**Background**

Toolroom and inspection staff check outside sizes of turned and ground parts between 50 and 75 mm. Scales are misread, so they want a hand-held digital micrometer that shows the size directly. It is used in dry workshops at 0 to 40 °C, with oily fingers and fine swarf about, but no coolant jets. The maker is a small precision-gauge shop planning 20,000 a year.

**Goals**

- Measure 50 to 75 mm, shown in steps of 0.001 mm, with an error of at most 0.003 mm at 20 °C.
- Take a round bar of 75 mm.
- Press on the work with 5 to 10 N, whoever is measuring.
- Give way by at most 0.003 mm between the faces under 10 N.
- Keep the warmth of the hand out of the reading.
- Hold a setting with a lock that works within a quarter turn.
- Have measuring faces of at least 60 HRC.
- Let a service bench take up wear in the drive without new parts.
- Run on a battery sold everywhere, changed without special tools.

**Constraints**

- Closed, it goes into a case pocket of 240 x 100 x 35 mm. Mass at most 450 g.
- No damage from a careless hand: 0.5 N m on the thimble against the work, or 40 N of thumb on the lock.
- Works cost at most €45.
- The shop's mould tools open straight and can't unscrew a thread. Thread grinding and lapping have to be bought in.

The designer's answer:

## What the hand does to the gauge

The screw sets the loads. On an M7 x 0.5 thread with friction 0.12, 0.54 N mm of torque gives 1 N of thrust: a mean radius of 3.34 mm x (0.024 + 0.139). There are two cases:

- **Measuring:** 10 N, where stiffness counts.
- **Careless hand:** 500 N mm / 0.54 mm = 0.92 kN, where strength counts.

Heat matters as much. Steel grows by 75 mm x 11.5e-6 = 0.0009 mm per kelvin, so a few degrees from the palm use up the whole error.

## Main choices

| Question | Chosen | Rejected, and why |
|---|---|---|
| Reading | Capacitive disc turned by the screw | A linear scale must resolve 0.001 mm directly. On the disc that step is 0.08 mm of arc at 6.5 mm radius. An optical disc's lamp at 5 mA empties a 220 mAh cell in 44 hours. |
| Frame | Steel, 7 mm plate section with a 16 mm boss | Aluminium yields three times as much. Steel 16 mm thick throughout adds 9 mm x 81 x 27.5 mm, or 157 g, in the bow alone and breaks the mass limit. |
| Thimble | Slides over the fixed sleeve | End to end, the 26 mm of overlap is lost: 236 mm closed, with 2 mm at each end of the pocket. |
| Force limit | Face ratchet | A plain friction clutch doubles its torque if friction goes from 0.1 to 0.2. A 17° ramp gains about 30%. |
| Battery | CR2032 lying flat | An AAA cell in the same place makes the gauge 35.1 mm thick. |

## A frame that yields less than the error

The inner edge of the bow lies 41 mm below the axis, 3.5 mm clear of a 75 mm bar. The bow is 27.5 mm wide. Across the 81 mm opening its bending opens the faces by F·h²·L/(E·I) = 10 x 54.75² x 81 / (210,000 x 12,100) = 0.001 mm. At 14 mm width this share alone would be 0.0055 mm. With the arms and the bridge to the rear lug, I estimate 0.0026 mm.

Under 0.92 kN the worst place is the bridge near the lug, where it is about 8 mm deep and 7.5 mm thick. Stress there is about 140 MPa, less than half the yield of C45. The frame thickens just behind this point.

Two plastic pads, 2.4 mm thick, cover the bow where it is held.

## Moving 25 mm and staying tight

The spindle is 6.47 mm across and runs in a 6.5 mm bush 17 mm long. Its thread turns in a barrel pressed into the lug. The stroke takes 50 turns. Inward, the thimble core meets the barrel 0.5 mm past the range.

The nut end of the barrel has three slits and a 1:5 cone. A taper nut closes it, and 36° of turn takes 0.01 mm off the diameter. A hardened, ground nut would wear less, but this one is part of a turned barrel and only needs lapping, which serves the cost.

Both measuring faces are brazed carbide discs 1.5 mm thick.

## Reading the turn while the spindle slides

The rotor must turn with the spindle but stay in place. A cone-pointed screw in its hub rides in a lengthwise groove, and a sprung tongue in the hub keeps it seated. A 1.4 N spring holds the rotor against a 0.2 mm film on the stator, which fixes the gap. Five periods per turn make each period 0.1 mm of travel, so the circuit divides it by 100.

## Force and lock

The ratchet spring has a rate of 1.28 N/mm and is pressed in by 2.5 mm, giving 3.2 N. With friction 0.12, slip starts at 3.2 N x 3.1 mm x tan 24° = 4.4 N mm, or about 8 N on the work. At the top of the teeth the spring reaches 4 N, so the peak is about 10 N. Rubbing at the knob's washer adds 3.2 N x 0.12 x 2.2 mm = 0.8 N mm, or 1.6 N on the work, and 2 N at the peak. The rotor's 1.4 N spring makes it drag on the film at 6.2 mm radius and on the thrust washer at 3.9 mm: 1.4 N x 0.12 x 10.1 mm = 1.7 N mm, which takes 3.1 N. Friction on the shaft's flats, at 1.4 mm radius, adds 13% to the teeth's share; the key's groove takes 0.4 N. That leaves about 7.3 N at first slip and 10 N at the peak, so the spring must be a tenth weaker. The film's friction is a guess, so this needs measuring.

The lock is an M5 x 0.5 screw with a lever. It has 0.04 mm to the spindle and 0.015 mm of bush play to close, which takes 40°. With elastic give I expect about 55°. The lever fits the screw in steps of 30°, so its locked position can be set. A 40 N thumb at 12.3 mm puts 1.2 kN on five turns of thread, about 45 MPa in the brass.

## Pieces and processes at 20,000 a year

| Pieces | Material | Process and what it asks |
|---|---|---|
| Frame | C45 | Drop forged, milled, bored, painted: 5° draft, stock on the seats |
| Spindle | O1 tool steel | Turned, hardened, ground: thread run-out, soft tapped end |
| Anvil | C45 | Turned, ground: shoulder against the arm |
| Bush, barrel, ratchet shaft | 11SMnPb30 | Turned from bar: reliefs, lead-ins |
| Taper nut, lock screw, rotor hub | C360 brass | Turned, then slotted or milled |
| Thimble core | 6061-T6 | Turned, anodised |
| Ratchet wheels | Sintered steel | Pressed, hardened: no undercuts |
| Shells, sleeve, grip, knob, cell lid, pads | ABS | Moulded: draft, even walls; threads cut afterwards |
| Knob cap; keypad | TPE; silicone | Moulded |
| Lock lever | Zinc | Die cast, chromed |
| Rotor, stator, main board | FR4 | Etched and routed |
| Cell contacts | Phosphor bronze | Stamped and bent |
| Springs | Spring steel | Coiled, closed ends |
| Thrust washer; window; films and tape | 304; PC; PET | Stamped or cut from sheet |

Carbide tips, LCD and its rubber strip, key domes, cell, O-ring, earth tag, sleeving, end washer and screws are bought. Brazing, thread grinding and lapping go outside.

## Order of assembly

1. Press bush, anvil and barrel into the frame and fit the taper nut.
2. Lap bush, nut and faces with the spindle in, then remove it and wash.
3. Fit wire sleeve, earth tag, stator, thrust washer, spring and rotor. Screw in the spindle and set the key screw.
4. Load the display, keypad and board into the front shell and the contacts into the back. Solder the leads and close the shells round the frame.
5. Screw on the sleeve, then fit thimble, ratchet and knob.
6. Fit lock, pads, cell and lid. Set the origin on a 50 mm rod.

## Check against the brief

| Target | Verdict |
|---|---|
| 50–75 mm range | Met: 25 mm stroke |
| 0.001 mm step, 0.003 mm error | To be tested; rests on the bought-in grinding and lapping and, once the origin is lost, on the blanking |
| 75 mm bar | Met: 41 mm throat for a 37.5 mm radius |
| 5–10 N | Missed at the grip, which bypasses the ratchet and must drive through it too. Knob to be tested with a weaker spring; about 7.3 N at first slip and 10 N at the peak expected as drawn, and the peak will pass 10 N if the rotor drags less |
| 0.003 mm at 10 N | To be tested; estimate 0.0026 mm, in which the arms' and bridge's shares must be worked out |
| Hand warmth | To be tested; if the reading drifts, the pads must cover the bow's bare edges and the screw heads, now 0.2 mm proud |
| Lock within 90° | To be tested; about 55° expected |
| Faces 60 HRC | Met by K10 carbide, about 1,600 HV against 700 HV; the anvil's body is soft |
| Wear take-up | Met: taper nut, whose 0.4 mm of travel closes 0.08 mm of diameter |
| Battery | Met: CR2032, lid turned with a coin |
| Case pocket | Met: about 210 x 80 x 28 mm in 240 x 100 x 35 mm |
| 450 g | Met: about 400 g |
| 0.5 N m, 40 N | Missed at the lock screw's brass tip, which dents: 1.2 kN on a 4.3 mm line is about 1,400 MPa. Rest to be tested; frame and lock thread have margin, the press fits of barrel and grip are unproven and need a sum |
| 0–40 °C, swarf | To be tested; no seals at spindle or seams, and about 0.5 mm open round the frame; if swarf gets in, add a wiper and close the gaps |
| €45 | Not costed, which needs quotes; served by the board-type encoder, the one-piece barrel and nut, and moulded covers |

These weak spots stay open:

- There is no outward stop. Soon after 75 mm the key leaves its groove and the origin is lost. In return, the spindle screws right out for cleaning. Sizes may then be wrong by whole turns of 0.5 mm, so the circuit must count on while the display is off, and blank it from 76 mm on, while the key still holds, and after a change of cell, until the origin is set again. This isn't in the model yet; if it fails, a stop must be added.
- The nut is soft, and the rotor rubs on its film; a wear run must show their life.
- The lock screw bears on the spindle without a shoe; it needs one hollowed to fit.
- The leads are soldered, with no connector.
- A 0.7 mm seam stays open between sleeve and thimble, because the overrun needs 0.5 mm of it.

Besides the changes and open verdicts above, two things hold up the release: a trial of the blanking and of the counting with the display off, and a measurement of the force on the work.

design.py (build123d, millimetres) builds the pieces and their assembly, and ends with product, the parts list, where each made piece names the folder of its shop programs. Its other words: bodies: what moves as one, the first standing still; joins: how the copies of a body hold; joints: a tree, each at 0 in the pose drawn; holds_by: the pair that keeps a setting, or hand, or load; flexible: thin and springy; stops: copies that meet at the end of a range; couples: gears, screws, belts and cables; followers: pushed along until they touch; springs: their two ends; cables: drawn only; order: each copy with the way it comes from, and how far; show: about six seconds of the product at work; stands: false if it is held, hung or bolted down; comes_out: pulls right out; bends: pressed aside as the other moves; limbs: a latch, tab or flap that bends as part of its piece; yearly: how many are made in a year; spec: the ratings, loads, sizes and flows of such a product. Part 1 of 2:

FILE: design.py
"""x runs along the spindle from the anvil's face. Round pieces are built along their own z."""
from functools import cache
from math import cos, hypot, radians, sin, tan

from build123d import *


# Measuring axis
GAP, STROKE, OVERRUN, PITCH = 50, 25, 0.5, 0.5
SPINDLE_D, TIP_T = 6.5, 1.5
PLAY, PRESS, BARREL_PRESS, KNURL_PRESS, SLIP = 0.03, 0.02, 0.03, 0.1, 0.1  # on the diameter
ROD_D = SPINDLE_D - PLAY

# Frame
FRAME_T, FORGE_DRAFT, FRAME_EDGE = 7, 5, 1
MIDDLE, OPENING, THROAT, BOW_W, THROAT_R = 37.5, 81, 41, 27.5, 12.5
ARM_TOP, ARM_X, ARM_KNEE, ARM_LEAN = 4, -12.3, -1, 17.7
ANVIL_SEAT, BOSS_X, BOSS_D, BOSS_BLEND = -3.5, 78.5, 16, 2.5
BOSS_END, LUG_X, LUG_END, LUG_D, LUG_Y, BRIDGE_Y = 94.3, 123, 134, 15.5, -10.5, -20.5
BRIDGE_OUTSIDE = [(108, BRIDGE_Y, 3), (120.3, -13.8, 30)]
BRIDGE_TOP, DISC_FLOOR, DISC_ROOM, GAP_R = -6.2, -8.8, 6, 1  # milled gap between boss and lug; the discs stand where the bridge is deepest
NECK = [(120, FRAME_T / 2, 2), (123.4, 6.6, 2.5)]  # x and half thickness: the bridge thickens where it narrows
FACE_STOCK, FACE_MILL, ANVIL_RUNOUT, BOSS_RUNOUT = 1.7, 8, -4.5, -11  # milled seats
SHANK_D, SHANK_L, BUSH_D, BARREL_D = 4.5, 8, 8.5, 11
WIRE_HOLE, WIRE_HOLE_D, DOWEL_D, POST_SPOT_D, POST_Z = (107, -10.5), 2.9, 3.8, 7, 3.2
EARTH_AT, TAG_LEGS, TAG_BENDS = (113, -12), (2.3, 2), (50,)
PAD_TOP, PAD_H, PAD_WIDTHS, PAD_T, PAD_FLOOR = -42.3, 23.2, (58, 70.5), 2.4, 1
PAD_SCREWS = [(MIDDLE + side * 20, -54.5) for side in (-1, 1)]

# Screw drive
THREAD_D, THREAD_END, SPINDLE_END = 7, 166.5, 171.1
TAPER_D, TAPER = 6.4, 1 / 5
BUSH_FLANGE, BUSH_END, LEAD_IN = 0.5, 95, 0.3
COLLAR_D, COLLAR_PITCH, COLLAR_END, NUT_THREAD_X, CORE_FLOOR = 13, 0.75, 138.8, 155, 167.5
BARREL_BORE, BARREL_END = 7.5, CORE_FLOOR - OVERRUN
NUT_D, NUT_OD, NUT_X, NUT_END, NUT_SLOT = 10, 11.5, 158.8, 166.7, (1.5, 0.8)
CONE_X, CONE_D, CONE_TAPER = 163.5, 9.3, 1 / 5
SLITS, SLIT_W, SAW_D, SAW_X, SAW_OFFSET = 3, 0.5, 20, 161, 12.5
CORE_X, CORE_D, CORE_BORE, CORE_END, CORE_HUB = 164.5, 16.2, 14.5, 171.5, 9

# Sleeve, thimble and knob
SLEEVE_X, SLEEVE_WEB, SLEEVE_FACE, SLEEVE_D, SPIGOT_D = 136.7, 138.8, 139.8, 21.8, 19
SLEEVE_HUB, SLEEVE_CORE, SLEEVE_TAPPED = 15.6, 12.3, COLLAR_END + 0.5
SLEEVE_SLOT, GATE_R, GATE_POCKET = (2, 1), 3.9, (1.4, 0.6)  # width and depth of the sleeve's slots and of the pocket for the knob's gate
GRIP_X, GRIP_END, GRIP_DS, RIBS = 140.5, 170.8, (21.7, 20.8, 18.6), 24  # the seam at the sleeve leaves room for the overrun
KNOB_X, KNOB_END, KNOB_DS, CAP_T = 171.1, 185.2, (11.8, 10.1), 1.1
GRIP_RIB, KNOB_RIB = ((10.75, 0.5), (9.85, 27.3), 0.8), ((6.3, -0.5), (5.45, 12.2), 0.65)  # ends of the crest, width

# Ratchet
STUD_D, STUD_L, SEAT_X, SHAFT_D, SHAFT_AF, JOURNAL_D = 3, 5.5, 172.5, 4.5, 3.5, 3.5
WHEEL_X, TEETH_X, WEB_X, SHAFT_END = 177, 179.5, 182, 183.1
WHEEL_D, SPLINES, SPLINE_W, SPLINE_ROOT = 7.8, 6, 1.8, 3.3
CAP_BORE, CAP_SPIGOT, CAP_RING, CAP_SQUEEZE = 6.5, 1.6, 5.2, 0.45
TEETH, TOOTH_H, STEEP = 12, 0.6, 2
RATCHET_SPRING = dict(wire=0.5, outer=6, active_coils=3, free_length=7, fitted_length=WHEEL_X - SEAT_X)

# Spindle lock
LOCK_X, SPOT_D, SPOT_Z, LEVER_ANGLE = 86, 10, 6.8, -64
LEVER_Z, LEVER_D, HUB_H, ARM_RISE = 7.65, 7.2, 1.9, 0.9
BLADE = [(2.65, 0.1, 1.5, 2.2), (4.5, 0.3, 1.9, 2.5), (7.5, 0.4, 1.8, 2.2), (10.5, 0.2, 1.1, 1.7), (12.3, -0.1, 0.4, 1.1)]  # x, middle, half width, height
LOCK_D, DOG_D, LOCK_AF, LOCK_GAP, LOCK_OPEN, LOCK_SWING = 5, 4.3, 4, 0.04, -4.5, 55
DOG_HOLE, LOCK_Z = 5.5, ROD_D / 2 + LOCK_GAP

# Encoder
BOARD_T, STATOR_T, FILM_T, DISC_D, DISC_BORE = 0.8, 1, 0.2, 15.6, 8.5
PHASES, PERIODS = 4, 5  # a period is 0.1 mm of travel
RING, SECTORS, LEAD_R, LEAD_PITCH = (4.75, 5.25), (5.65, 7.3), 9.3, 0.75  # radii of the electrodes and of the lead's pads
TAB_W, TAB_R, TAB_ANGLE = 5.8, 10.4, 227
STATOR_X = BOSS_END + FILM_T
STATOR_END = STATOR_X + STATOR_T
ROTOR_X = STATOR_END + FILM_T
ROTOR_END = ROTOR_X + BOARD_T
HUB_X, HUB_END, HUB_D, PILOT_D, WAIST_D, WAIST = BUSH_END + 0.1, 121.5, 10.6, 8.2, 8.6, (97.5, 102.5)
TONGUE_X, TONGUE_Y, TONGUE_T, KEY_PAD_X = 103.5, 3.4, 0.7, 117
KEY_X, KEY_D, KEY_L, KEY_TIP, GROOVE_DEPTH, GROOVE_RAMP = 119, 2, 2.5, 0.5, 0.6, 3
GROOVE, GROOVE_ROOT = (KEY_X - STROKE - OVERRUN - 1, KEY_X + OVERRUN + 1), ROD_D / 2 - GROOVE_DEPTH
WASHER_D, WASHER_BORE, WASHER_T, POCKET_D, POCKET_END, SPRING_SEAT_D, SPRING_X = 8.6, 6.8, 0.5, 8.8, 127.5, 8.4, HUB_END - 0.6
ROTOR_SPRING = dict(wire=0.5, outer=8.2, active_coils=4, free_length=10, fitted_length=POCKET_END - WASHER_T - SPRING_X)

# Housing
FACE_Z, WALL, DRAFT, CEILING, CLEAR, FORGE_CLEAR = 13.5, 1.5, 1.5, 11.5, 0.2, 0.5
LEFT, RIGHT, TOP, BOTTOM = 92.3, 136.5, 10.7, -23
SCOOP = [(108.5, BOTTOM), (121, -16.3), (RIGHT, -12.9)]
TAIL_X, TAIL_Y, TAIL_Z, SLOT_END = 78.8, -14.2, 5.2, 95.7
FLANK_FOOT, FLANK_X, SLOPE_FOOT, FRONT_KNEE, FRONT_EDGE, CREASE_R = 86.2, 97.5, -23.3, -12.2, 1.5, 2.8
NOSE_Y, NOSE_R, NOSE_ANGLE = -3, 12.1, 52
BACK_KNEE, BACK_EDGE, SPIGOT_END = -15.2, 2.2, SLEEVE_WEB - 0.1
WINDOW_X, WINDOW, WINDOW_T, TAPE_T, VIEW_X, VIEW = 116.6, (35.2, 16), 0.8, 0.3, 118.1, (27.8, 10.4)
WINDOW_R, VIEW_R = 1.5, 0.5
KEY_Y, KEY_PITCH, KEY_HOLE, KEY_TOP = -10.8, 10.5, (5, 3), 14.3
KEYS = [(117 + k * KEY_PITCH, KEY_Y) for k in (-1, 0, 1)]

# Inside the housing
BOARD_Z, LCD, LCD_Y, LCD_T, STRIP_W, KEY_WEB = 8.4, (30.4, 14.2), -0.9, 1.8, 1.4, 0.5
DOME, DOME_H, DOME_T, STEM_GAP = (4, 2.5), 0.25, 0.06, 0.3
BOARD_TOP, STRIP_Y, STRIP_SQUEEZE = BOARD_Z + BOARD_T, LCD_Y - LCD[1] / 2 + 0.8, 0.3
BOARD_OUTLINE = [(96.2, -13.7), (122.4, -13.7), (128.5, -12.1), (134.4, -11), (134.4, 8.5), (103.1, 8.5), (103.1, 4.5), (96.2, 4.5)]
BOARD_SCREWS = [(98, 0), *((x + KEY_PITCH / 2, -11.8) for x, _ in KEYS[:2]), (132.7, -9.7)]
LCD_RIM = [(101.7, -8.1), (132.2, -8.1), (132.2, -13), (RIGHT, -13), (RIGHT, 7.4), (101.7, 7.4)]
KEY_MAT = [(101.8, -12.3, 0.5), (128, -12.3), (131.1, -11.7), (131.1, -8.3), (101.8, -8.3, 0.5)]
BOARD_HOLE, SMALL_PILOT, SMALL_BOSS, CASE_PILOT = 1.5, 0.85, 3, 1.45
FRAME_POSTS, TOP_POST, SCREW_SEAT = [(91.5, -17.3), (103.5, -16.5)], (100.4, 7.2), 5.2
CELL_AT, CELL_D, CELL_T = (110.5, -3.9), 20, 3.2  # CR2032
LID_D, LID_PITCH, LID_T, LID_TAPPED = 22, 0.75, 2.5, 2.9
WELL_D, WELL_OD, FLOOR_T = 20.3, 24, 1.2
FLOOR_Z = FACE_Z - LID_T - CELL_T - FLOOR_T
CONTACT_R, CONTACT_W, CONTACT_T, CONTACT_BEND, MINUS_ANGLE, PLUS_ANGLE = 13.1, 3.2, 0.3, 0.6, 200, 315
MINUS_LEGS, MINUS_BENDS = (3.5, 10, 0.9), (-6.9, 40)
PLUS_LEGS, PLUS_BENDS, WRAP_LEGS, WRAP_BEND, WRAP_W = (1.9, 2.1), (-90,), (3.6, 6.6), 60, 1.8
LIP_L, LIP_BEND, LIP_W, CHEEK_W, CHEEK_H = 0.7, -45, 3, 1.1, 0.6

UP = (Align.CENTER, Align.CENTER, Align.MIN)
DOWN = (Align.CENTER, Align.CENTER, Align.MAX)


def rounded(corners):
    """A face through corners (x, y) or (x, y, radius)."""
    with BuildSketch() as sketch:
        Polygon(*[c[:2] for c in corners], align=None)
        for x, y, radius in (c for c in corners if len(c) == 3):
            fillet(sketch.vertices().sort_by_distance((x, y, 0))[0], radius)
    face = sketch.face()
    return face if face.normal_at().Z > 0 else -face


def turned(profile, start=0):
    """A solid about z through points (diameter, station); station start lies at z = 0."""
    with BuildPart() as body:
        with BuildSketch(Plane.XZ):
            add(rounded([(d / 2, z - start, *radius) for d, z, *radius in profile]))
        revolve(axis=Axis.Z)
    return body.part


def prism(corners, plane, reach=200):
    with BuildPart() as body:
        with BuildSketch(plane):
            add(rounded(corners))
        extrude(amount=reach, both=True)
    return body.part


def ring(outer, bore, length):
    return turned([(bore, 0), (outer, 0), (outer, length), (bore, length)])


def sector(radius, start, end):
    with BuildSketch() as sketch:
        with BuildLine():
            arc = CenterArc((0, 0), radius, start, end - start)
            Polyline(arc @ 1, (0, 0), arc @ 0)
        make_face()
    return sketch.sketch


def polar(radius, angle, centre=(0, 0)):
    return centre[0] + radius * cos(radians(angle)), centre[1] + radius * sin(radians(angle))


# ---------------------------------------------------------------- frame

def boss(start, end, grow=0):
    """A round on the spindle's axis, blended into the plate, with drafted ends."""
    radius, half, lean = BOSS_D / 2 + grow, FRAME_T / 2 + grow, BOSS_D * tan(radians(FORGE_DRAFT))
    with BuildPart() as body:
        with BuildSketch(Plane.YZ.offset(start)) as section:
            Circle(radius)
            Polygon((0, half), (-radius - 2, half), (-radius - 2.4, 0), (-radius - 2, -half), (0, -half), align=None)
            fillet([v for v in section.vertices() if -radius < v.X < 0], BOSS_BLEND - grow)
        extrude(amount=end - start)
        add(prism([(start, 0), (start + lean, -BOSS_D), (end - lean, -BOSS_D), (end, 0), (end - lean, BOSS_D), (start + lean, BOSS_D)], Plane.XZ), mode=Mode.INTERSECT)
    return body.part


def make_forging():
    left, right, bottom = MIDDLE - OPENING / 2, MIDDLE + OPENING / 2, -THROAT - BOW_W
    flank = lambda y: ARM_X + (y - ARM_KNEE) * tan(radians(ARM_LEAN))
    boss_end, lug, tail, top_y = BOSS_END + FACE_STOCK, LUG_X - FACE_STOCK, LUG_END + FACE_STOCK, BRIDGE_TOP + FACE_STOCK
    bow = [(right, ARM_TOP, 2), (right, -THROAT, THROAT_R), (left, -THROAT, THROAT_R), (left, ARM_TOP, 1.5), (ARM_X, ARM_TOP, 1.5),
           (ARM_X, ARM_KNEE, 12), (flank(bottom), bottom, BOW_W), (2 * MIDDLE - flank(bottom), bottom, BOW_W)]
    bridge = [(2 * MIDDLE - flank(BRIDGE_Y), BRIDGE_Y, 2), *BRIDGE_OUTSIDE, (tail, LUG_Y, 2), (tail, ARM_TOP, 2),
              (lug, ARM_TOP, 2), (lug, top_y, 3), (boss_end, top_y, 3), (boss_end, ARM_TOP, 2)]
    with BuildPart() as forging:
        with BuildSketch():
            add(rounded(bow + bridge))
        extrude(amount=BOSS_D / 2)
        draft(forging.faces().filter_by(Plane.XY, reverse=True), Plane.XY, FORGE_DRAFT)
        add(prism([(-30, 0), (-30, FRAME_T / 2), *NECK, (tail + 2, NECK[-1][1]), (tail + 2, 0)], Plane.XZ), mode=Mode.INTERSECT)
        top = [face for face in forging.faces() if face.normal_at().Z > 0.5]
        fillet([edge for face in top for edge in face.edges() if sum(edge in other.edges() for other in top) == 1], FRAME_EDGE)
        mirror(about=Plane.XY)
        add(boss(BOSS_X - FACE_STOCK, boss_end + 0.2))
        with BuildSketch(Plane.YZ.offset(lug - 0.2)):
            Circle(LUG_D / 2)
        add(extrude(amount=tail - lug + 0.4, mode=Mode.PRIVATE) & boss(lug - 0.2, tail + 0.2, grow=1))
    return forging.part


def make_frame():
    with BuildPart() as frame:
        add(make_forging())
        with Locations((ANVIL_SEAT + FACE_MILL / 2, ANVIL_RUNOUT), (BOSS_X - FACE_MILL / 2, BOSS_RUNOUT)):  # milled seats of anvil and bush
            Box(FACE_MILL, 2 * BOSS_D, 2 * BOSS_D, align=(Align.CENTER, Align.MIN, Align.CENTER), mode=Mode.SUBTRACT)
        split(bisect_by=Plane.YZ.offset(LUG_END), keep=Keep.BOTTOM)
        step = BOSS_END + DISC_ROOM
        add(prism([(BOSS_END, BOSS_D), (BOSS_END, DISC_FLOOR, GAP_R), (step, DISC_FLOOR, GAP_R), (step, BRIDGE_TOP),
                   (LUG_X, BRIDGE_TOP, GAP_R), (LUG_X, BOSS_D)], Plane.XY), mode=Mode.SUBTRACT)
        for d, start, end in ((SHANK_D, ARM_X - 2, 0), (BUSH_D, BOSS_X, BOSS_END + 1), (BARREL_D, LUG_X - 1, LUG_END)):
            with Locations(Plane.YZ.offset(start)):
                Cylinder(d / 2, end - start, align=UP, mode=Mode.SUBTRACT)
        for d, z in ((SPOT_D, SPOT_Z), (LOCK_D, 0)):
            with Locations((LOCK_X, 0, z)):
                Cylinder(d / 2, BOSS_D, align=UP, mode=Mode.SUBTRACT)
        seats = [Location((x, y, side * POST_Z), (90 - 90 * side, 0, 0)) for x, y in FRAME_POSTS for side in (1, -1)]
        with Locations(*seats, Pos(*EARTH_AT, POST_Z)):  # bare seats of the shells and the earth tag
            Cylinder(POST_SPOT_D / 2, 1, align=UP, mode=Mode.SUBTRACT)
        for d, places in ((2, [*PAD_SCREWS, EARTH_AT]), (DOWEL_D, FRAME_POSTS), (WIRE_HOLE_D, [WIRE_HOLE])):
            with Locations(*places):
                Hole(d / 2)
    return frame.part


def make_pad():
    (top, bottom), low = PAD_WIDTHS, -PAD_H
    with BuildPart() as pad:
        with BuildSketch():
            add(rounded([(-top / 2, 0, 3.5), (-bottom / 2, low, 3.5), (bottom / 2, low, 3.5), (top / 2, 0, 3.5)]))
        extrude(amount=PAD_T)
        chamfer(pad.edges().group_by(Axis.Z)[-1], 1.8)
        fillet(pad.edges().group_by(Axis.Z)[-1], 1.5)
        with Locations(*[(x - MIDDLE, y - PAD_TOP, PAD_T) for x, y in PAD_SCREWS]):
            CounterBoreHole(1.2, 2.65, PAD_T - PAD_FLOOR)
    return pad.part


# ---------------------------------------------------------------- screw drive

def taper_d(x):
    return TAPER_D - (x - THREAD_END) * TAPER


def cone_d(x):
    return CONE_D - (x - CONE_X) * CONE_TAPER


ANVIL_X, SPINDLE_X, BUSH_X, BARREL_X = ANVIL_SEAT - SHANK_L, GAP + TIP_T, BOSS_X - BUSH_FLANGE, LUG_X + 0.2
RELIEF_W, RELIEF_D = 1.3, 6.2
THREAD_X = NUT_THREAD_X - STROKE - OVERRUN
PLAIN_END, DISC_SEAT_D = THREAD_X - RELIEF_W, DISC_BORE - 0.05
ANVIL = [(SHANK_D - 0.4, ANVIL_X), (SHANK_D + PRESS, ANVIL_X + 0.6), (SHANK_D + PRESS, ANVIL_SEAT), (ROD_D, ANVIL_SEAT), (ROD_D, -TIP_T)]
SPINDLE = [(ROD_D, SPINDLE_X), (ROD_D, PLAIN_END), (RELIEF_D, PLAIN_END), (RELIEF_D, THREAD_X), (THREAD_D, THREAD_X),
           (THREAD_D, THREAD_END - 0.3), (TAPER_D, THREAD_END), (taper_d(SPINDLE_END), SPINDLE_END)]
BUSH = [(10.5, BUSH_X), (10.5, BOSS_X), (BUSH_D + PRESS, BOSS_X), (BUSH_D + PRESS, BOSS_END - 1), (DISC_SEAT_D, BOSS_END - 0.5), (DISC_SEAT_D, BUSH_END)]
BARREL_FRONT = [(BARREL_D - 0.3, BARREL_X), (BARREL_D + BARREL_PRESS, BARREL_X + 0.5), (BARREL_D + BARREL_PRESS, LUG_END), (COLLAR_D - 0.6, LUG_END),
                (COLLAR_D, LUG_END + 0.3), (COLLAR_D, COLLAR_END - 0.5)]
BARREL_REAR = [(COLLAR_D - 1, COLLAR_END), (BARREL_D, COLLAR_END), (BARREL_D, NUT_X - 2), (CONE_D, NUT_X - 2), (CONE_D, NUT_X - 2 + RELIEF_W),
               (NUT_D, NUT_X - 2 + RELIEF_W), (NUT_D, CONE_X - 0.35), (CONE_D, CONE_X), (cone_d(BARREL_END), BARREL_END)]
NUT_TAPPED, NUT_STEP = CONE_X + 0.3, CONE_X + 1.2
CORE = [(CORE_D - 0.4, CORE_X), (CORE_D, CORE_X + 0.5), (CORE_D, GRIP_END), (CORE_HUB, GRIP_END), (CORE_HUB, CORE_END)]
STUD_TAPPED, END_TAPPED = 6, 4.5


def make_tip():
    return turned([(0, 0), (ROD_D, 0), (ROD_D, TIP_T - 0.1), (ROD_D - 0.2, TIP_T), (0, TIP_T)])


def make_anvil():
    return turned([(0, ANVIL_X), *ANVIL, (0, -TIP_T)], ANVIL_X)


def make_spindle():
    floor = SPINDLE_END - STUD_TAPPED
    with BuildPart() as spindle:
        add(turned([(0, SPINDLE_X), *SPINDLE, (STUD_D, SPINDLE_END), (STUD_D, floor), (2.5, floor), (2.5, floor - 1.2), (0, floor - 1.95)], SPINDLE_X))
        with BuildSketch(Plane.XY.offset(GROOVE[0] - SPINDLE_X)) as vee:  # groove of the rotor's key, which rides out of it on a ramp
            Polygon((0, GROOVE_ROOT), (2, GROOVE_ROOT + 2), (-2, GROOVE_ROOT + 2), align=None)
        extrude(amount=GROOVE[1] - GROOVE[0], mode=Mode.SUBTRACT)
        extrude(vee.sketch, amount=2 * GROOVE_RAMP, dir=(0, GROOVE_DEPTH, -GROOVE_RAMP), mode=Mode.SUBTRACT)
        with Locations(Location((0, GROOVE_ROOT, GROOVE[1] - SPINDLE_X), (-90, 0, 0))):
            Cone(0, 2, 2, align=UP, mode=Mode.SUBTRACT)
    return spindle.part


def make_guide_bush():
    with BuildPart() as bush:
        add(turned([(SPINDLE_D, BUSH_X), *BUSH, (SPINDLE_D + 2 * LEAD_IN, BUSH_END), (SPINDLE_D, BUSH_END - LEAD_IN)], BUSH_X))
        with Locations(Location((0, 0, LOCK_X - BUSH_X), (0, -90, 0))):
            Cylinder(DOG_HOLE / 2, BUSH_D, align=UP, mode=Mode.SUBTRACT)
    return bush.part

def make_barrel():
    bore = [(THREAD_D, BARREL_END), (THREAD_D, NUT_THREAD_X), (BARREL_BORE, NUT_THREAD_X),
            (BARREL_BORE, POCKET_END), (POCKET_D, POCKET_END), (POCKET_D, BARREL_X)]
    with BuildPart() as barrel:
        add(turned(BARREL_FRONT + BARREL_REAR + bore, BARREL_X))
        with BuildSketch(Plane.XZ):
            with Locations((SAW_OFFSET, SAW_X - BARREL_X + SAW_D / 2)):
                SlotCenterToCenter(SAW_D, SAW_D, rotation=90)
        slit = extrude(amount=SLIT_W / 2, both=True, mode=Mode.PRIVATE)
        with PolarLocations(0, SLITS):
            add(slit, mode=Mode.SUBTRACT)
    return barrel.part

def make_taper_nut():
    with BuildPart() as nut:
        add(turned([(NUT_D, NUT_X), (NUT_OD, NUT_X), (NUT_OD, NUT_END), (cone_d(NUT_END), NUT_END), (cone_d(NUT_STEP), NUT_STEP),
                    (NUT_D - PITCH, NUT_STEP), (NUT_D - PITCH, NUT_TAPPED), (NUT_D, NUT_TAPPED)], NUT_X))
        with Locations((0, 0, NUT_END - NUT_X)):  # slot for a spanner
            Box(NUT_OD, *NUT_SLOT, align=DOWN, mode=Mode.SUBTRACT)
    return nut.part


def make_thimble_core():
    return turned([*CORE, (taper_d(CORE_END), CORE_END), (taper_d(CORE_FLOOR), CORE_FLOOR), (CORE_BORE, CORE_FLOOR), (CORE_BORE, CORE_X)], CORE_X)


def make_sleeve(tapped=True):
    """It is screwed on the barrel, up to the lug. Its cup rings the shells' half spigots; its tube covers the taper nut."""
    cup = SPIGOT_D + CLEAR
    with BuildPart() as sleeve:
        add(turned([(cup, SLEEVE_X), (SLEEVE_D, SLEEVE_X), (SLEEVE_D - 0.1, SLEEVE_FACE, 0.3), (14.4, SLEEVE_FACE, 0.3), (13.9, NUT_END), (11.8, NUT_END),
                    (SLEEVE_CORE, SLEEVE_FACE), (SLEEVE_CORE + 0.1, LUG_END), (SLEEVE_HUB - 0.1, LUG_END), (SLEEVE_HUB, SLEEVE_WEB), (cup, SLEEVE_WEB)], LUG_END))
        with Locations((0, 0, NUT_END - LUG_END)):  # slots for a tube key; the thimble covers them over the whole stroke
            Box(SLEEVE_D, *SLEEVE_SLOT, align=DOWN, mode=Mode.SUBTRACT)
        if tapped:
            Cylinder(COLLAR_D / 2, SLEEVE_TAPPED - LUG_END, align=UP, mode=Mode.SUBTRACT)
    return sleeve.part


def rib(start, end, width):
    """A round rib between two points (radius, z) of its crest."""
    run = Vector(end[0] - start[0], 0, end[1] - start[1])
    rod = turned([(0, 0), (1.3 * width, 0), (width, run.length, 0.4 * width), (0, run.length)])
    return Plane((start[0] - 0.6 * width, 0, start[1]), x_dir=(0, 1, 0), z_dir=run) * rod


def make_thimble_grip():
    (front, waist, rear), seat = GRIP_DS, CORE_D - KNURL_PRESS
    with BuildPart() as grip:
        add(turned([(15.2, GRIP_X), (front, GRIP_X), (waist, GRIP_X + 4.3, 20), (rear, GRIP_END, 0.8), (seat + 0.12, GRIP_END),
                    (seat, CORE_X), (14.7, CORE_X)], GRIP_X))
        with PolarLocations(0, RIBS):
            add(rib(*GRIP_RIB))
    return grip.part


# ---------------------------------------------------------------- ratchet

STUD_X, FLATS_END = CORE_END - STUD_L, TEETH_X - TOOTH_H
SHAFT_FRONT = [(STUD_D - 0.6, STUD_X), (STUD_D, STUD_X + 0.3), (STUD_D, CORE_END - RELIEF_W), (2.3, CORE_END - RELIEF_W), (2.3, CORE_END), (CORE_HUB, CORE_END)]
SHAFT_REAR = [(CORE_HUB, SEAT_X), (SHAFT_D - 0.08, SEAT_X), (SHAFT_D - 0.08, FLATS_END), (JOURNAL_D - 0.08, FLATS_END), (JOURNAL_D - 0.08, SHAFT_END)]
FLATS_X = WHEEL_X - 2


def make_ratchet_shaft():
    floor = SHAFT_END - END_TAPPED
    with BuildPart() as shaft:
        add(turned([(0, STUD_X), *SHAFT_FRONT, *SHAFT_REAR, (2, SHAFT_END), (2, floor), (1.6, floor), (1.6, floor - 0.9), (0, floor - 1.4)], STUD_X))
        with Locations((0, 0, FLATS_X - STUD_X)), PolarLocations((SHAFT_AF - 0.08) / 2, 2):
            Box(2, SHAFT_D, FLATS_END - FLATS_X, align=(Align.MIN, Align.CENTER, Align.MIN), mode=Mode.SUBTRACT)
    return shaft.part


def flatted(d, across):
    with BuildSketch() as sketch:
        Circle(d / 2)
        Rectangle(across, 2 * d, mode=Mode.INTERSECT)
    return sketch.sketch


def splined(grow=0):
    with BuildSketch() as sketch:
        Circle(WHEEL_D / 2 + grow)
        with PolarLocations(SPLINE_ROOT + grow, SPLINES):
            Rectangle(WHEEL_D, SPLINE_W - 2 * grow, align=(Align.MIN, Align.CENTER), mode=Mode.SUBTRACT)
        fillet(sketch.vertices(), 0.2)
    return sketch.sketch


def tooth_gap():
    """One gap of a face ratchet whose flanks all point at the origin: a long ramp, then a steep flank."""
    reach, half = WHEEL_D, 180 / TEETH
    edge, root = reach * tan(radians(half)), reach * tan(radians(half - STEEP))
    with BuildPart() as gap:
        with BuildSketch(Plane.YZ.offset(reach)) as section:
            add(rounded([(-edge, TOOTH_H), (root, -TOOTH_H), (edge, TOOTH_H), (edge, 3), (-edge, 3)]))
        loft([section.sketch.face(), Vertex(0, 0, 0)], ruled=True)
    return gap.part


def ratchet_wheel(outline, bore, length):
    with BuildPart() as wheel:
        with BuildSketch(Plane.XY.offset(-length)):
            add(outline)
            add(bore, mode=Mode.SUBTRACT)
        extrude(amount=length + TOOTH_H)
        with PolarLocations(0, TEETH, 180 / TEETH):
            add(tooth_gap(), mode=Mode.SUBTRACT)
    return wheel.part


def make_sliding_wheel():
    return ratchet_wheel(Circle(WHEEL_D / 2), flatted(SHAFT_D, SHAFT_AF), TEETH_X - WHEEL_X)


def make_knob_wheel():
    return ratchet_wheel(splined(), Circle(JOURNAL_D / 2), WEB_X - TEETH_X)


def make_knob():
    """Splines key the wheel. The spring presses the wheel against its web, and the web against the end washer."""
    (front, rear), seat_x = KNOB_DS, TEETH_X + TOOTH_H
    with BuildPart() as knob:
        add(turned([(CORE_HUB + 0.2, KNOB_X), (front, KNOB_X), (rear, KNOB_END, 0.3), (CAP_BORE, KNOB_END), (CAP_BORE, SHAFT_END),
                    (JOURNAL_D + CLEAR, SHAFT_END), (JOURNAL_D + CLEAR, seat_x), (WHEEL_D + 0.3, seat_x), (CORE_HUB + 0.2, SEAT_X + 0.5)], KNOB_X))
        with BuildSketch(Plane.XY.offset(seat_x - KNOB_X)):
            add(splined(SLIP / 2))
        extrude(amount=WEB_X - seat_x, mode=Mode.SUBTRACT)
        with BuildSketch(Plane.XY.offset(KNOB_END - KNOB_X)), Locations((GATE_R / 2, 0)):  # the gate's scar lies sunk under the cap
            SlotCenterToCenter(GATE_R, GATE_POCKET[0])
        extrude(amount=-GATE_POCKET[1], mode=Mode.SUBTRACT)
        with PolarLocations(0, RIBS):
            add(rib(*KNOB_RIB))
        split(bisect_by=Plane.XY)
    return knob.part


def make_knob_cap():
    spigot = CAP_BORE + CAP_SQUEEZE  # a soft ring, squeezed into the knob
    return turned([(0, 0), (CAP_RING, 0), (CAP_RING, -CAP_SPIGOT), (CAP_BORE - 0.1, -CAP_SPIGOT), (spigot, 0.4 - CAP_SPIGOT), (spigot, 0),
                   (KNOB_DS[1] - 0.3, 0), (KNOB_DS[1] - 0.4, CAP_T, 0.7), (0, CAP_T)])


def make_spring(wire, outer, fitted_length, **_):
    return ring(outer, outer - 2 * wire, fitted_length)


# ---------------------------------------------------------------- spindle lock

LOCK_TOP, LEVER_THREAD, LEVER_TAPPED, LEVER_DRILLED = LEVER_Z + HUB_H - 0.2, 2.5, 3.5, 4.2
# The boss's wall holds five turns of the lock screw, which bear four times a finger's full force
LOCK = [(DOG_D, LOCK_Z), (LOCK_D, LOCK_Z + 0.35), (LOCK_D, LEVER_Z)]


def make_lock_screw():
    with BuildPart() as screw:
        add(turned([(0, LOCK_Z), *LOCK, (0, LEVER_Z)], LOCK_Z))
        with BuildSketch(Plane.XY.offset(LEVER_Z - LOCK_Z)):
            RegularPolygon((LOCK_AF - 0.08) / 2, 6, major_radius=False)
        extrude(amount=LOCK_TOP - LEVER_Z)
        core = LEVER_THREAD - 0.45  # a blind hole leaves the point solid
        add(turned([(0, 0), (LEVER_THREAD, 0), (LEVER_THREAD, -LEVER_TAPPED), (core, -LEVER_TAPPED), (core, -LEVER_DRILLED), (0, -LEVER_DRILLED - 0.3 * core)],
                   LOCK_Z - LOCK_TOP), mode=Mode.SUBTRACT)
    return screw.part


def make_lock_lever():
    with BuildPart() as lever:
        for x, y, half, high in BLADE:
            with BuildSketch(Plane.YZ.offset(x)):
                add(rounded([(y - half, ARM_RISE), (y + half, ARM_RISE), (y + 0.8 * half, ARM_RISE + high, 0.6 * half), (y - 0.8 * half, ARM_RISE + high, 0.6 * half)]))
        loft()
        add(turned([(0, 0), (LEVER_D - 0.1, 0), (LEVER_D, ARM_RISE), (LEVER_D - 0.1, HUB_H - 0.7), (LEVER_D - 1.4, HUB_H), (0, HUB_H)]))
        add(prism([(3, 0), (3.8, 0), (4.8, ARM_RISE), (3, ARM_RISE)], Plane.XZ.offset(-0.2), 1.3))  # gusset
        with BuildSketch(), PolarLocations(0, 2, 0, 60):  # twelve points set the lever in steps of 30 degrees
            RegularPolygon(LOCK_AF / 2, 6, major_radius=False)
        extrude(amount=HUB_H, mode=Mode.SUBTRACT)
    return lever.part


# ---------------------------------------------------------------- encoder

HUB = [(PILOT_D, HUB_X), (PILOT_D, ROTOR_X), (DISC_SEAT_D, ROTOR_X), (DISC_SEAT_D, ROTOR_END), (HUB_D, ROTOR_END),
       (HUB_D, WAIST[0]), (WAIST_D, WAIST[0]), (WAIST_D, WAIST[1]), (HUB_D, WAIST[1]), (HUB_D, HUB_END)]


def make_rotor_hub():
    """The stator's bore and the spring hold it in line while the spindle is out. A sawn tongue carries the key screw."""
    beyond = (Align.CENTER, Align.MIN, Align.MIN)
    with BuildPart() as hub:
        add(turned([(SPINDLE_D, HUB_X), *HUB, (SPRING_SEAT_D, HUB_END), (SPRING_SEAT_D, SPRING_X), (SPINDLE_D + 2 * LEAD_IN, SPRING_X),
                    (SPINDLE_D, SPRING_X - LEAD_IN)], HUB_X))
        with Locations((0, TONGUE_Y - SLIT_W, TONGUE_X - HUB_X)):
            Box(HUB_D, SLIT_W, HUB_END - TONGUE_X, align=beyond, mode=Mode.SUBTRACT)
        with Locations((0, TONGUE_Y + TONGUE_T, WAIST[1] - HUB_X)):
            Box(HUB_D, HUB_D, KEY_PAD_X - WAIST[1], align=beyond, mode=Mode.SUBTRACT)
        with Locations(Location((0, 0, KEY_X - HUB_X), (-90, 0, 0))):
            Cylinder(KEY_D / 2, HUB_D, align=UP, mode=Mode.SUBTRACT)
    return hub.part


def make_key_screw():
    with BuildPart() as screw:
        add(turned([(0, 0), (KEY_D, 0), (KEY_D, 0.75 - KEY_L), (KEY_TIP, -KEY_L), (0, -KEY_L)]))
        with BuildSketch():
            RegularPolygon(0.45, 6, major_radius=False)
        extrude(amount=-0.8, mode=Mode.SUBTRACT)
    return screw.part


def make_rotor_disc():
    return ring(DISC_D, DISC_BORE, BOARD_T)


def make_stator():
    with BuildPart() as stator:
        with BuildSketch() as outline:
            Circle(DISC_D / 2)
            Rectangle(TAB_R, TAB_W, align=(Align.MIN, Align.CENTER))
            fillet([v for v in outline.vertices() if v.X > 0], 0.8)
            Circle(DISC_BORE / 2, mode=Mode.SUBTRACT)
        extrude(amount=STATOR_T)
    return stator.part


def make_film():
    return ring(DISC_D, DISC_BORE, FILM_T)


def make_thrust_washer():
    return ring(WASHER_D, WASHER_BORE, WASHER_T)


# ---------------------------------------------------------------- housing

def housing_plan(inset=0, top=FACE_Z):
    """The housing's outline, drawn up with its draft."""
    with BuildPart() as body:
        with BuildSketch() as plan:
            with BuildLine():
                ThreePointArc(*SCOOP)
                Polyline(SCOOP[2], (RIGHT, TOP), (LEFT, TOP), (LEFT, TAIL_Y), (TAIL_X + 1.2, TAIL_Y), (TAIL_X, BOTTOM), SCOOP[0])
            make_face()
            for corner, radius in (((RIGHT, TOP), 2.6), ((LEFT, TAIL_Y), 4), ((TAIL_X + 1.2, TAIL_Y), 2)):
                fillet(plan.vertices().sort_by_distance(corner)[0], radius)
            if inset:
                offset(amount=-inset, kind=Kind.INTERSECTION)
        extrude(amount=top)
        draft(body.faces().filter_by(Plane.XY, reverse=True), Plane.XY, DRAFT)
    return body.part


def hump(knee, inset, top):
    """The housing's relief: it rises from the flat tail by a flank on the left and a slope at the bottom."""
    def station(foot, head, z):
        slope = (FACE_Z - TAIL_Z) / (head - foot)
        return foot + (z + inset * hypot(1, slope) - TAIL_Z) / slope

    tail, far = TAIL_Z - inset, RIGHT + 5
    with BuildPart() as body:
        add(prism([(station(FLANK_FOOT, FLANK_X, 0), 0), (far, 0), (far, top), (station(FLANK_FOOT, FLANK_X, top), top)], Plane.XZ))
        add(prism([(station(SLOPE_FOOT, knee, 0), 0), (15, 0), (15, top), (station(SLOPE_FOOT, knee, top), top)], Plane.YZ), mode=Mode.INTERSECT)
        fillet([e for e in body.edges() if e.center().Z > 1 and e.center().X < far - 1 and e.center().Y < 14], CREASE_R - inset)
        add(prism([(60, -40), (far, -40), (far, 15), (60, 15)], Plane.XY, tail))
        fillet([e for e in body.edges().filter_by_position(Axis.Z, tail - 0.1, tail + 0.1) if 61 < e.center().X < far - 1 and -39 < e.center().Y < 14], 4 + inset)
    return body.part


@cache
def housing(knee, edge, inset=0, top=FACE_Z):
    """Half of the housing as a solid; with an inset, the room in it."""
    nose = NOSE_R - inset / cos(radians(NOSE_ANGLE))
    with BuildPart() as body:
        add(housing_plan(inset, top))
        fillet([e for e in body.edges().group_by(Axis.Z)[-1] if e.center().Y > TOP - 3 or e.center().X > RIGHT - 3], max(edge - inset, 0.5))
        add(hump(knee, inset, top + 0.02), mode=Mode.INTERSECT)
        with BuildSketch():  # the upper corner runs out in a cone round the boss
            add(rounded([(LEFT + run, NOSE_Y + nose + run * tan(radians(NOSE_ANGLE))) for run in (-1, 10)] + [(LEFT - 1, 30)]))
        revolve(axis=Axis((0, NOSE_Y, 0), (1, 0, 0)), revolution_arc=90, mode=Mode.SUBTRACT)
    return body.part


def openings(grow=0):
    """Where frame and sleeve pass through a shell's wall."""
    with BuildPart() as body:
        add(boss(BOSS_X, BOSS_END + 2.7, FORGE_CLEAR + grow))
        with BuildSketch():
            add(rounded([(70, -30), (SLOT_END + grow, -30), (SLOT_END + grow, 0), (70, 0)]))
        extrude(amount=FRAME_T / 2 + FORGE_CLEAR + grow, both=True)
        with Locations(Plane.YZ.offset(LUG_END)):
            Cylinder(SLEEVE_HUB / 2 + CLEAR + grow, 6, align=UP)
    return body.part


def shell(knee, edge, scoop_edge, ceiling):
    with BuildPart() as body:
        add(housing(knee, edge))
        fillet([e for e in body.faces().sort_by_distance((*SCOOP[1], 3))[0].edges() if e.bounding_box().min.Z > 1], scoop_edge)
        fillet(body.edges().filter_by(GeomType.HYPERBOLA).sort_by(Axis.Z)[0], 1)
        with BuildSketch(Plane.YZ.offset(RIGHT - 1)):  # half spigot for the sleeve
            add(sector(SPIGOT_D / 2, 0, 180))
        extrude(amount=SPIGOT_END - RIGHT + 1)
        split(bisect_by=Plane((SPIGOT_END, 0, 0), z_dir=(1, 0, tan(radians(DRAFT)))), keep=Keep.BOTTOM)
        add(housing(knee, edge, WALL, ceiling), mode=Mode.SUBTRACT)
        add(openings(), mode=Mode.SUBTRACT)
    return body.part


def post(d, start, end):
    """A round that widens by the draft from start to end."""
    return turned([(0, start), (d, start), (d + 2 * abs(end - start) * tan(radians(0.7)), end), (0, end)])


def front_recesses():
    with BuildPart() as body:
        with BuildSketch(Plane.XY.offset(FACE_Z - WINDOW_T - TAPE_T)), Locations((WINDOW_X, 0)):
            RectangleRounded(WINDOW[0] + CLEAR, WINDOW[1] + CLEAR, WINDOW_R)
        extrude(amount=2)
        with BuildSketch(Plane.XY.offset(CEILING)):
            with Locations((VIEW_X, 0)):
                RectangleRounded(*VIEW, VIEW_R)
            with Locations(*KEYS):
                RectangleRounded(*KEY_HOLE, 1.3)
        extrude(amount=3)
    return body.part


def make_front_shell():
    with BuildPart() as fittings:
        with BuildSketch(Plane.XY.offset(BOARD_TOP + CLEAR)):  # rim round the LCD
            add(rounded(LCD_RIM))
            with Locations((VIEW_X, LCD_Y - 1)):
                Rectangle(LCD[0] + 2 * CLEAR, LCD[1] + 2 * CLEAR + 2, mode=Mode.SUBTRACT)
        extrude(amount=3)
        with Locations(*BOARD_SCREWS):
            add(post(SMALL_BOSS, BOARD_TOP, FACE_Z))
        with Locations(*FRAME_POSTS):
            add(post(4.8, POST_Z, FACE_Z))
            add(post(DOWEL_D - 0.2, 0.8, POST_Z))
        with Locations(TOP_POST):
            add(post(4.2, 0, FACE_Z))
            with Locations((0, 1.5, 0)):
                add(post(3, 0, FACE_Z))
        add(housing(FRONT_KNEE, FRONT_EDGE, WALL / 2, FACE_Z - WALL / 2), mode=Mode.INTERSECT)
    with BuildPart() as front:
        add(shell(FRONT_KNEE, FRONT_EDGE, 0.5, CEILING))
        add(fittings.part)
        add(front_recesses(), mode=Mode.SUBTRACT)
        for places, d, floor, mouth in ((BOARD_SCREWS, SMALL_PILOT, FACE_Z - 1, BOARD_Z), (FRAME_POSTS, CASE_PILOT, 7.4, 0), ([TOP_POST], CASE_PILOT, 11.2, -1)):
            with Locations(*places):
                add(post(d, floor, mouth), mode=Mode.SUBTRACT)
    return front.part


def back_recesses():
    # Cell well, with a funnel under the lid's thread, and the screws' counterbores
    floor, funnel, core = FLOOR_Z + FLOOR_T, FACE_Z - LID_TAPPED - 1.2, LID_D - LID_PITCH
    with BuildPart() as body:
        with Locations(CELL_AT):
            add(turned([(0, floor), (WELL_D, floor), (WELL_D + 0.04, funnel - 0.3), (core, funnel), (core + 0.1, FACE_Z + 1), (0, FACE_Z + 1)]))
        with Locations(*FRAME_POSTS, TOP_POST):
            add(post(4.2, SCREW_SEAT, FACE_Z + 1))
    return body.part

def contact_boss():
    """Two cheeks keep the contact from turning about its screw."""
    with BuildPart() as body:
        with BuildSketch(Plane.XY.offset(FLOOR_Z - CHEEK_H)):
            Circle(CONTACT_W / 2)
            Rectangle(PLUS_LEGS[0], CONTACT_W + 2 * CHEEK_W, align=(Align.MAX, Align.CENTER))
        extrude(amount=FACE_Z - FLOOR_Z + CHEEK_H)
        draft(body.faces().filter_by(Plane.XY, reverse=True), Plane.XY.offset(FLOOR_Z), -0.7)
        Box(3 * CONTACT_W, CONTACT_W + SLIP / 2, FLOOR_Z, align=UP, mode=Mode.SUBTRACT)
    return body.part

def make_back_shell(tapped=True):
    bosses = [Location(polar(CONTACT_R, angle, CELL_AT), angle) for angle in (MINUS_ANGLE, PLUS_ANGLE)]
    with BuildPart() as fittings:
        with Locations(CELL_AT):
            add(post(WELL_OD, FLOOR_Z, FACE_Z))
        with BuildSketch(), Locations(CELL_AT):
            add(sector(WELL_OD / 2 + 1, PLUS_ANGLE - WRAP_BEND - 10, PLUS_ANGLE + 11))  # window of the plus contact
            Circle(WELL_D / 2 - 1.2, mode=Mode.SUBTRACT)
            with PolarLocations(3.6, 1, MINUS_ANGLE):  # window of the minus contact
                Rectangle(12, CONTACT_W + 0.8)
        extrude(amount=FACE_Z - LID_TAPPED + 0.2, mode=Mode.SUBTRACT)
        with Locations(*bosses):
            add(contact_boss())
        with Locations(polar(CONTACT_R + 2, PLUS_ANGLE, CELL_AT)):  # web to the wall
            add(post(2.6, FLOOR_Z + 0.3, FACE_Z))
        with Locations(*FRAME_POSTS, TOP_POST):
            add(post(6.2, POST_Z, FACE_Z))
        with Locations(TOP_POST):
            add(post(4.3, 0, POST_Z))
            with Locations((0, 1.5, 0)):
                add(post(3, 0, POST_Z))
        add(housing(BACK_KNEE, BACK_EDGE, WALL / 2, FACE_Z - WALL / 2), mode=Mode.INTERSECT)
    with BuildPart() as back:
        add(shell(BACK_KNEE, BACK_EDGE, 1.8, FACE_Z - WALL))
        add(fittings.part)
        add(back_recesses(), mode=Mode.SUBTRACT)
        if tapped:
            with Locations((*CELL_AT, FACE_Z - LID_TAPPED)):
                Cylinder(LID_D / 2, FACE_Z, align=UP, mode=Mode.SUBTRACT)
        for places, d, floor in ((bosses, SMALL_PILOT, FLOOR_Z + 4.2), ([*FRAME_POSTS, TOP_POST], 2.2, SCREW_SEAT + 0.5)):
            with Locations(*places):
                add(post(d, floor, -1), mode=Mode.SUBTRACT)
    return mirror(back.part, Plane.XY)


def make_window():
    with BuildPart() as window:
        with BuildSketch():
            RectangleRounded(*WINDOW, WINDOW_R)
        extrude(amount=WINDOW_T)
    return window.part


def make_window_tape():
    with BuildPart() as tape:
        with BuildSketch():
            RectangleRounded(*WINDOW, WINDOW_R)
            with Locations((VIEW_X - WINDOW_X, 0)):
                RectangleRounded(*VIEW, VIEW_R, mode=Mode.SUBTRACT)
        extrude(amount=TAPE_T)
    return tape.part


def make_lcd():
    with BuildPart() as lcd:
        Box(*LCD, LCD_T, align=DOWN)
        with Locations((0, STRIP_Y - LCD_Y, -LCD_T / 2)):  # contact ledge
            Box(LCD[0], STRIP_W + 0.4, LCD_T, align=DOWN, mode=Mode.SUBTRACT)
    return lcd.part


def make_contact_strip():
    # At its free height; board and LCD squeeze it
    return Box(LCD[0], STRIP_W, CEILING - LCD_T / 2 - BOARD_TOP + STRIP_SQUEEZE, align=UP)


def make_main_board():
    """Component side up; it is fitted face down behind the LCD."""
    with BuildPart() as board:
        with BuildSketch():
            add(rounded([(x, y, 1) for x, y in BOARD_OUTLINE]))
            with Locations(*BOARD_SCREWS):
                Circle(BOARD_HOLE / 2, mode=Mode.SUBTRACT)
        extrude(amount=BOARD_T)
    return mirror(board.part, Plane.XZ)


def make_keypad():
    high = CEILING - BOARD_TOP
    with BuildPart() as keypad:
        with BuildSketch():  # mat
            add(rounded(KEY_MAT))
            with Locations(*[(x, y - 1) for x, y in BOARD_SCREWS[1:3]]):
                SlotCenterToCenter(2, SMALL_BOSS + CLEAR, rotation=90, mode=Mode.SUBTRACT)
        extrude(amount=high)
        with Locations(*KEYS):
            Box(KEY_HOLE[0] + 1, 6, high - KEY_WEB, align=UP, mode=Mode.SUBTRACT)
            add(turned([(0, STEM_GAP), (1.4, STEM_GAP), (2.4, STEM_GAP + 0.7), (2.4, high), (0, high)]))  # stems, over the domes' crowns
        with BuildSketch(Plane.XY.offset(high - KEY_WEB)), Locations(*KEYS):
            RectangleRounded(KEY_HOLE[0] - 0.4, KEY_HOLE[1] - 0.4, 1.1)
        extrude(amount=KEY_TOP - CEILING + KEY_WEB)
        fillet(keypad.edges().group_by(Axis.Z)[-1], 0.5)
    return keypad.part


def make_key_dome():
    # It stands on its two ends and snaps through onto the pad between them
    with BuildPart() as dome:
        with BuildSketch(Plane.XZ):
            with BuildLine():
                outer = TangentArc((0, DOME_H), (DOME[0] / 2, DOME_T), tangent=(1, 0))
                inner = TangentArc((0, DOME_H - DOME_T), (DOME[0] / 2, 0), tangent=(1, 0))
                Line(outer @ 0, inner @ 0)
                Line(outer @ 1, inner @ 1)
            make_face()
        revolve(axis=Axis.Z)
        Box(2 * DOME[0], DOME[1], 1, mode=Mode.INTERSECT)
    return dome.part


def make_cell():
    return turned([(0, 0), (CELL_D, 0), (CELL_D, CELL_T - 0.4, 0.4), (17, CELL_T - 0.4), (17, CELL_T), (0, CELL_T)])


def make_cell_lid():
    # Screw cap in the back; it clamps the cell on the well's floor
    with BuildPart() as lid:
        Cylinder(LID_D / 2, LID_T, align=UP)
        chamfer(lid.edges().filter_by(GeomType.CIRCLE), LEAD_IN)
        with Locations(Location((0, 0, 1.3 - 10), (90, 0, 0))):  # coin slot
            Cylinder(10, 2, mode=Mode.SUBTRACT)
    return lid.part


def leaf(legs, bends, width):
    """A strip that starts along x: straight legs, with bends between them (positive is up)."""
    radius = CONTACT_BEND + CONTACT_T / 2
    with BuildPart() as strip:
        with BuildLine(Plane.XZ) as path:
            leg = Line((0, CONTACT_T / 2), (legs[0], CONTACT_T / 2))
            for length, angle in zip(legs[1:], bends):
                bend = JernArc(leg @ 1, leg % 1, radius, angle)
                leg = Line(bend @ 1, bend @ 1 + (bend % 1) * length)
        with BuildSketch(Plane.YZ):
            Rectangle(width, CONTACT_T, align=(Align.CENTER, Align.MIN))
        sweep()
    return strip.part


def contact(legs, bends):
    with BuildPart() as strip:
        add(leaf(legs, bends, CONTACT_W))
        Cylinder(CONTACT_W / 2, CONTACT_T, align=UP)
        Cylinder(BOARD_HOLE / 2, CONTACT_T, align=UP, mode=Mode.SUBTRACT)
    return strip.part


def make_minus_contact():
    return contact(MINUS_LEGS, MINUS_BENDS)


def make_plus_contact():
    """A flag hangs from the foot; its arm wraps round the cell's rim, and a flared lip leads the cell in."""
    root = Plane((PLUS_LEGS[0] + CONTACT_BEND, CONTACT_W / 2, WRAP_W / 2 - CONTACT_BEND - PLUS_LEGS[1]), x_dir=(0, 1, 0), z_dir=(1, 0, 0)).location
    outer = CONTACT_BEND + CONTACT_T
    arm = root * Location((WRAP_LEGS[0], 0, outer), (0, -WRAP_BEND, 0)) * Pos(0, 0, -outer)
    with BuildPart() as strip:
        add(contact(PLUS_LEGS, PLUS_BENDS))
        add(root * leaf(WRAP_LEGS, [WRAP_BEND], WRAP_W))
        add(arm * Location((WRAP_LEGS[1] - LIP_W / 2, 0), -90) * leaf((WRAP_W / 2, LIP_L), [LIP_BEND], LIP_W))
    return strip.part


def make_earth_tag():
    with BuildPart() as tag:
        add(leaf(TAG_LEGS, TAG_BENDS, 2))
        Cylinder(2.2, CONTACT_T, align=UP)
        Cylinder(1.1, CONTACT_T, align=UP, mode=Mode.SUBTRACT)
    return tag.part


def make_screw(d, length, head, high, point=None):
    """Pan head with a cross recess; point: the length of a tapping screw's tip."""
    tip = [(0.2 * d, -length), (d, point - length)] if point else [(0.76 * d, -length), (d, 0.12 * d - length)]
    with BuildPart() as screw:
        add(turned([(0, -length), *tip, (d, 0), (head, 0), (head, 0.6 * high, 0.3 * high), (0.62 * head, high, 0.6 * high), (0, high)]))
        with PolarLocations(0, 2, 20, 180):
            add(prism([(-0.32 * head, high), (-0.08 * head, 0.25 * high), (0.08 * head, 0.25 * high), (0.32 * head, high)], Plane.XZ, 0.07 * head), mode=Mode.SUBTRACT)
    return screw.part


def at(x, y, z=0):
    """A point of the product, from its height over the spindle's axis."""
    return x, y, FACE_Z + z


def on_axis(x, turn=0):
    return Location(at(x, 0), (0, 90, 0)) * Rot(0, 0, turn)


if __name__ == "__main__":
    home, over = Pos(at(0, 0)), Rot(0, 180, 0)
    tip, pad, film, dome = make_tip(), make_pad(), make_film(), make_key_dome()
    m2_screw, small_screw, case_screw = make_screw(2, 4, 4, 1.6), make_screw(1.2, 3.5, 2.3, 1, 0.96), make_screw(2, 12, 3.8, 1.66, 1.6)
    knob_turn, pad_screw_z = -STEEP, FRAME_T / 2 + PAD_FLOOR
    contacts = [Location(at(*polar(CONTACT_R, angle, CELL_AT), -FLOOR_Z), angle + 180) for angle in (MINUS_ANGLE, PLUS_ANGLE)]
    assembly = Compound(children=[
        home * make_frame(),  # Frame-1
        on_axis(ANVIL_X) * make_anvil(),  # Anvil-1
        on_axis(-TIP_T) * tip,  # Tip-1
        on_axis(SPINDLE_X) * over * tip,  # Tip-2
        on_axis(SPINDLE_X) * make_spindle(),  # Spindle-1
        on_axis(BUSH_X) * make_guide_bush(),  # Guide bush-1
        on_axis(BARREL_X) * make_barrel(),  # Barrel-1
        on_axis(NUT_X) * make_taper_nut(),  # Taper nut-1
        on_axis(LUG_END) * make_sleeve(),  # Sleeve-1
        on_axis(CORE_X) * make_thimble_core(),  # Thimble core-1
        on_axis(GRIP_X) * make_thimble_grip(),  # Thimble grip-1
        on_axis(STUD_X) * make_ratchet_shaft(),  # Ratchet shaft-1
        on_axis(SEAT_X) * make_spring(**RATCHET_SPRING),  # Ratchet spring-1
        on_axis(TEETH_X) * make_sliding_wheel(),  # Sliding wheel-1
        on_axis(TEETH_X, knob_turn) * Rot(180, 0, 0) * make_knob_wheel(),  # Knob wheel-1
        on_axis(KNOB_X, knob_turn) * make_knob(),  # Knob-1
        on_axis(SHAFT_END) * ring(5, 2.2, 0.3),  # End washer-1
        on_axis(SHAFT_END + 0.3) * m2_screw,  # End screw-1
        on_axis(KNOB_END) * make_knob_cap(),  # Knob cap-1
        Location(at(LOCK_X, 0, LOCK_Z), LEVER_ANGLE) * make_lock_screw(),  # Lock screw-1
        Pos(at(LOCK_X, 0, (SPOT_Z + LEVER_Z) / 2)) * Torus(LOCK_D / 2 + 0.5, 0.5),  # Drag ring-1
        Location(at(LOCK_X, 0, LEVER_Z), LEVER_ANGLE) * make_lock_lever(),  # Lock lever-1
        Pos(at(LOCK_X, 0, LEVER_Z + HUB_H)) * make_screw(LEVER_THREAD, 3, 5, 2.1),  # Lever screw-1
        on_axis(POCKET_END - WASHER_T) * make_thrust_washer(),  # Thrust washer-1
        on_axis(SPRING_X) * make_spring(**ROTOR_SPRING),  # Rotor spring-1
        on_axis(HUB_X) * make_rotor_hub(),  # Rotor hub-1
        Location(at(KEY_X, GROOVE_ROOT + KEY_TIP / 2 + KEY_L), (-90, 0, 0)) * make_key_screw(),  # Key screw-1
        on_axis(ROTOR_END) * Rot(180, 0, 0) * make_rotor_disc(),  # Rotor disc-1
        on_axis(STATOR_END) * film,  # Film-1
        on_axis(STATOR_X, TAB_ANGLE) * make_stator(),  # Stator-1
        on_axis(BOSS_END) * film,  # Film-2
        Location(at(*EARTH_AT, POST_Z), 45) * make_earth_tag(),  # Earth tag-1
        Pos(at(*EARTH_AT, POST_Z + CONTACT_T)) * m2_screw,  # Earth screw-1
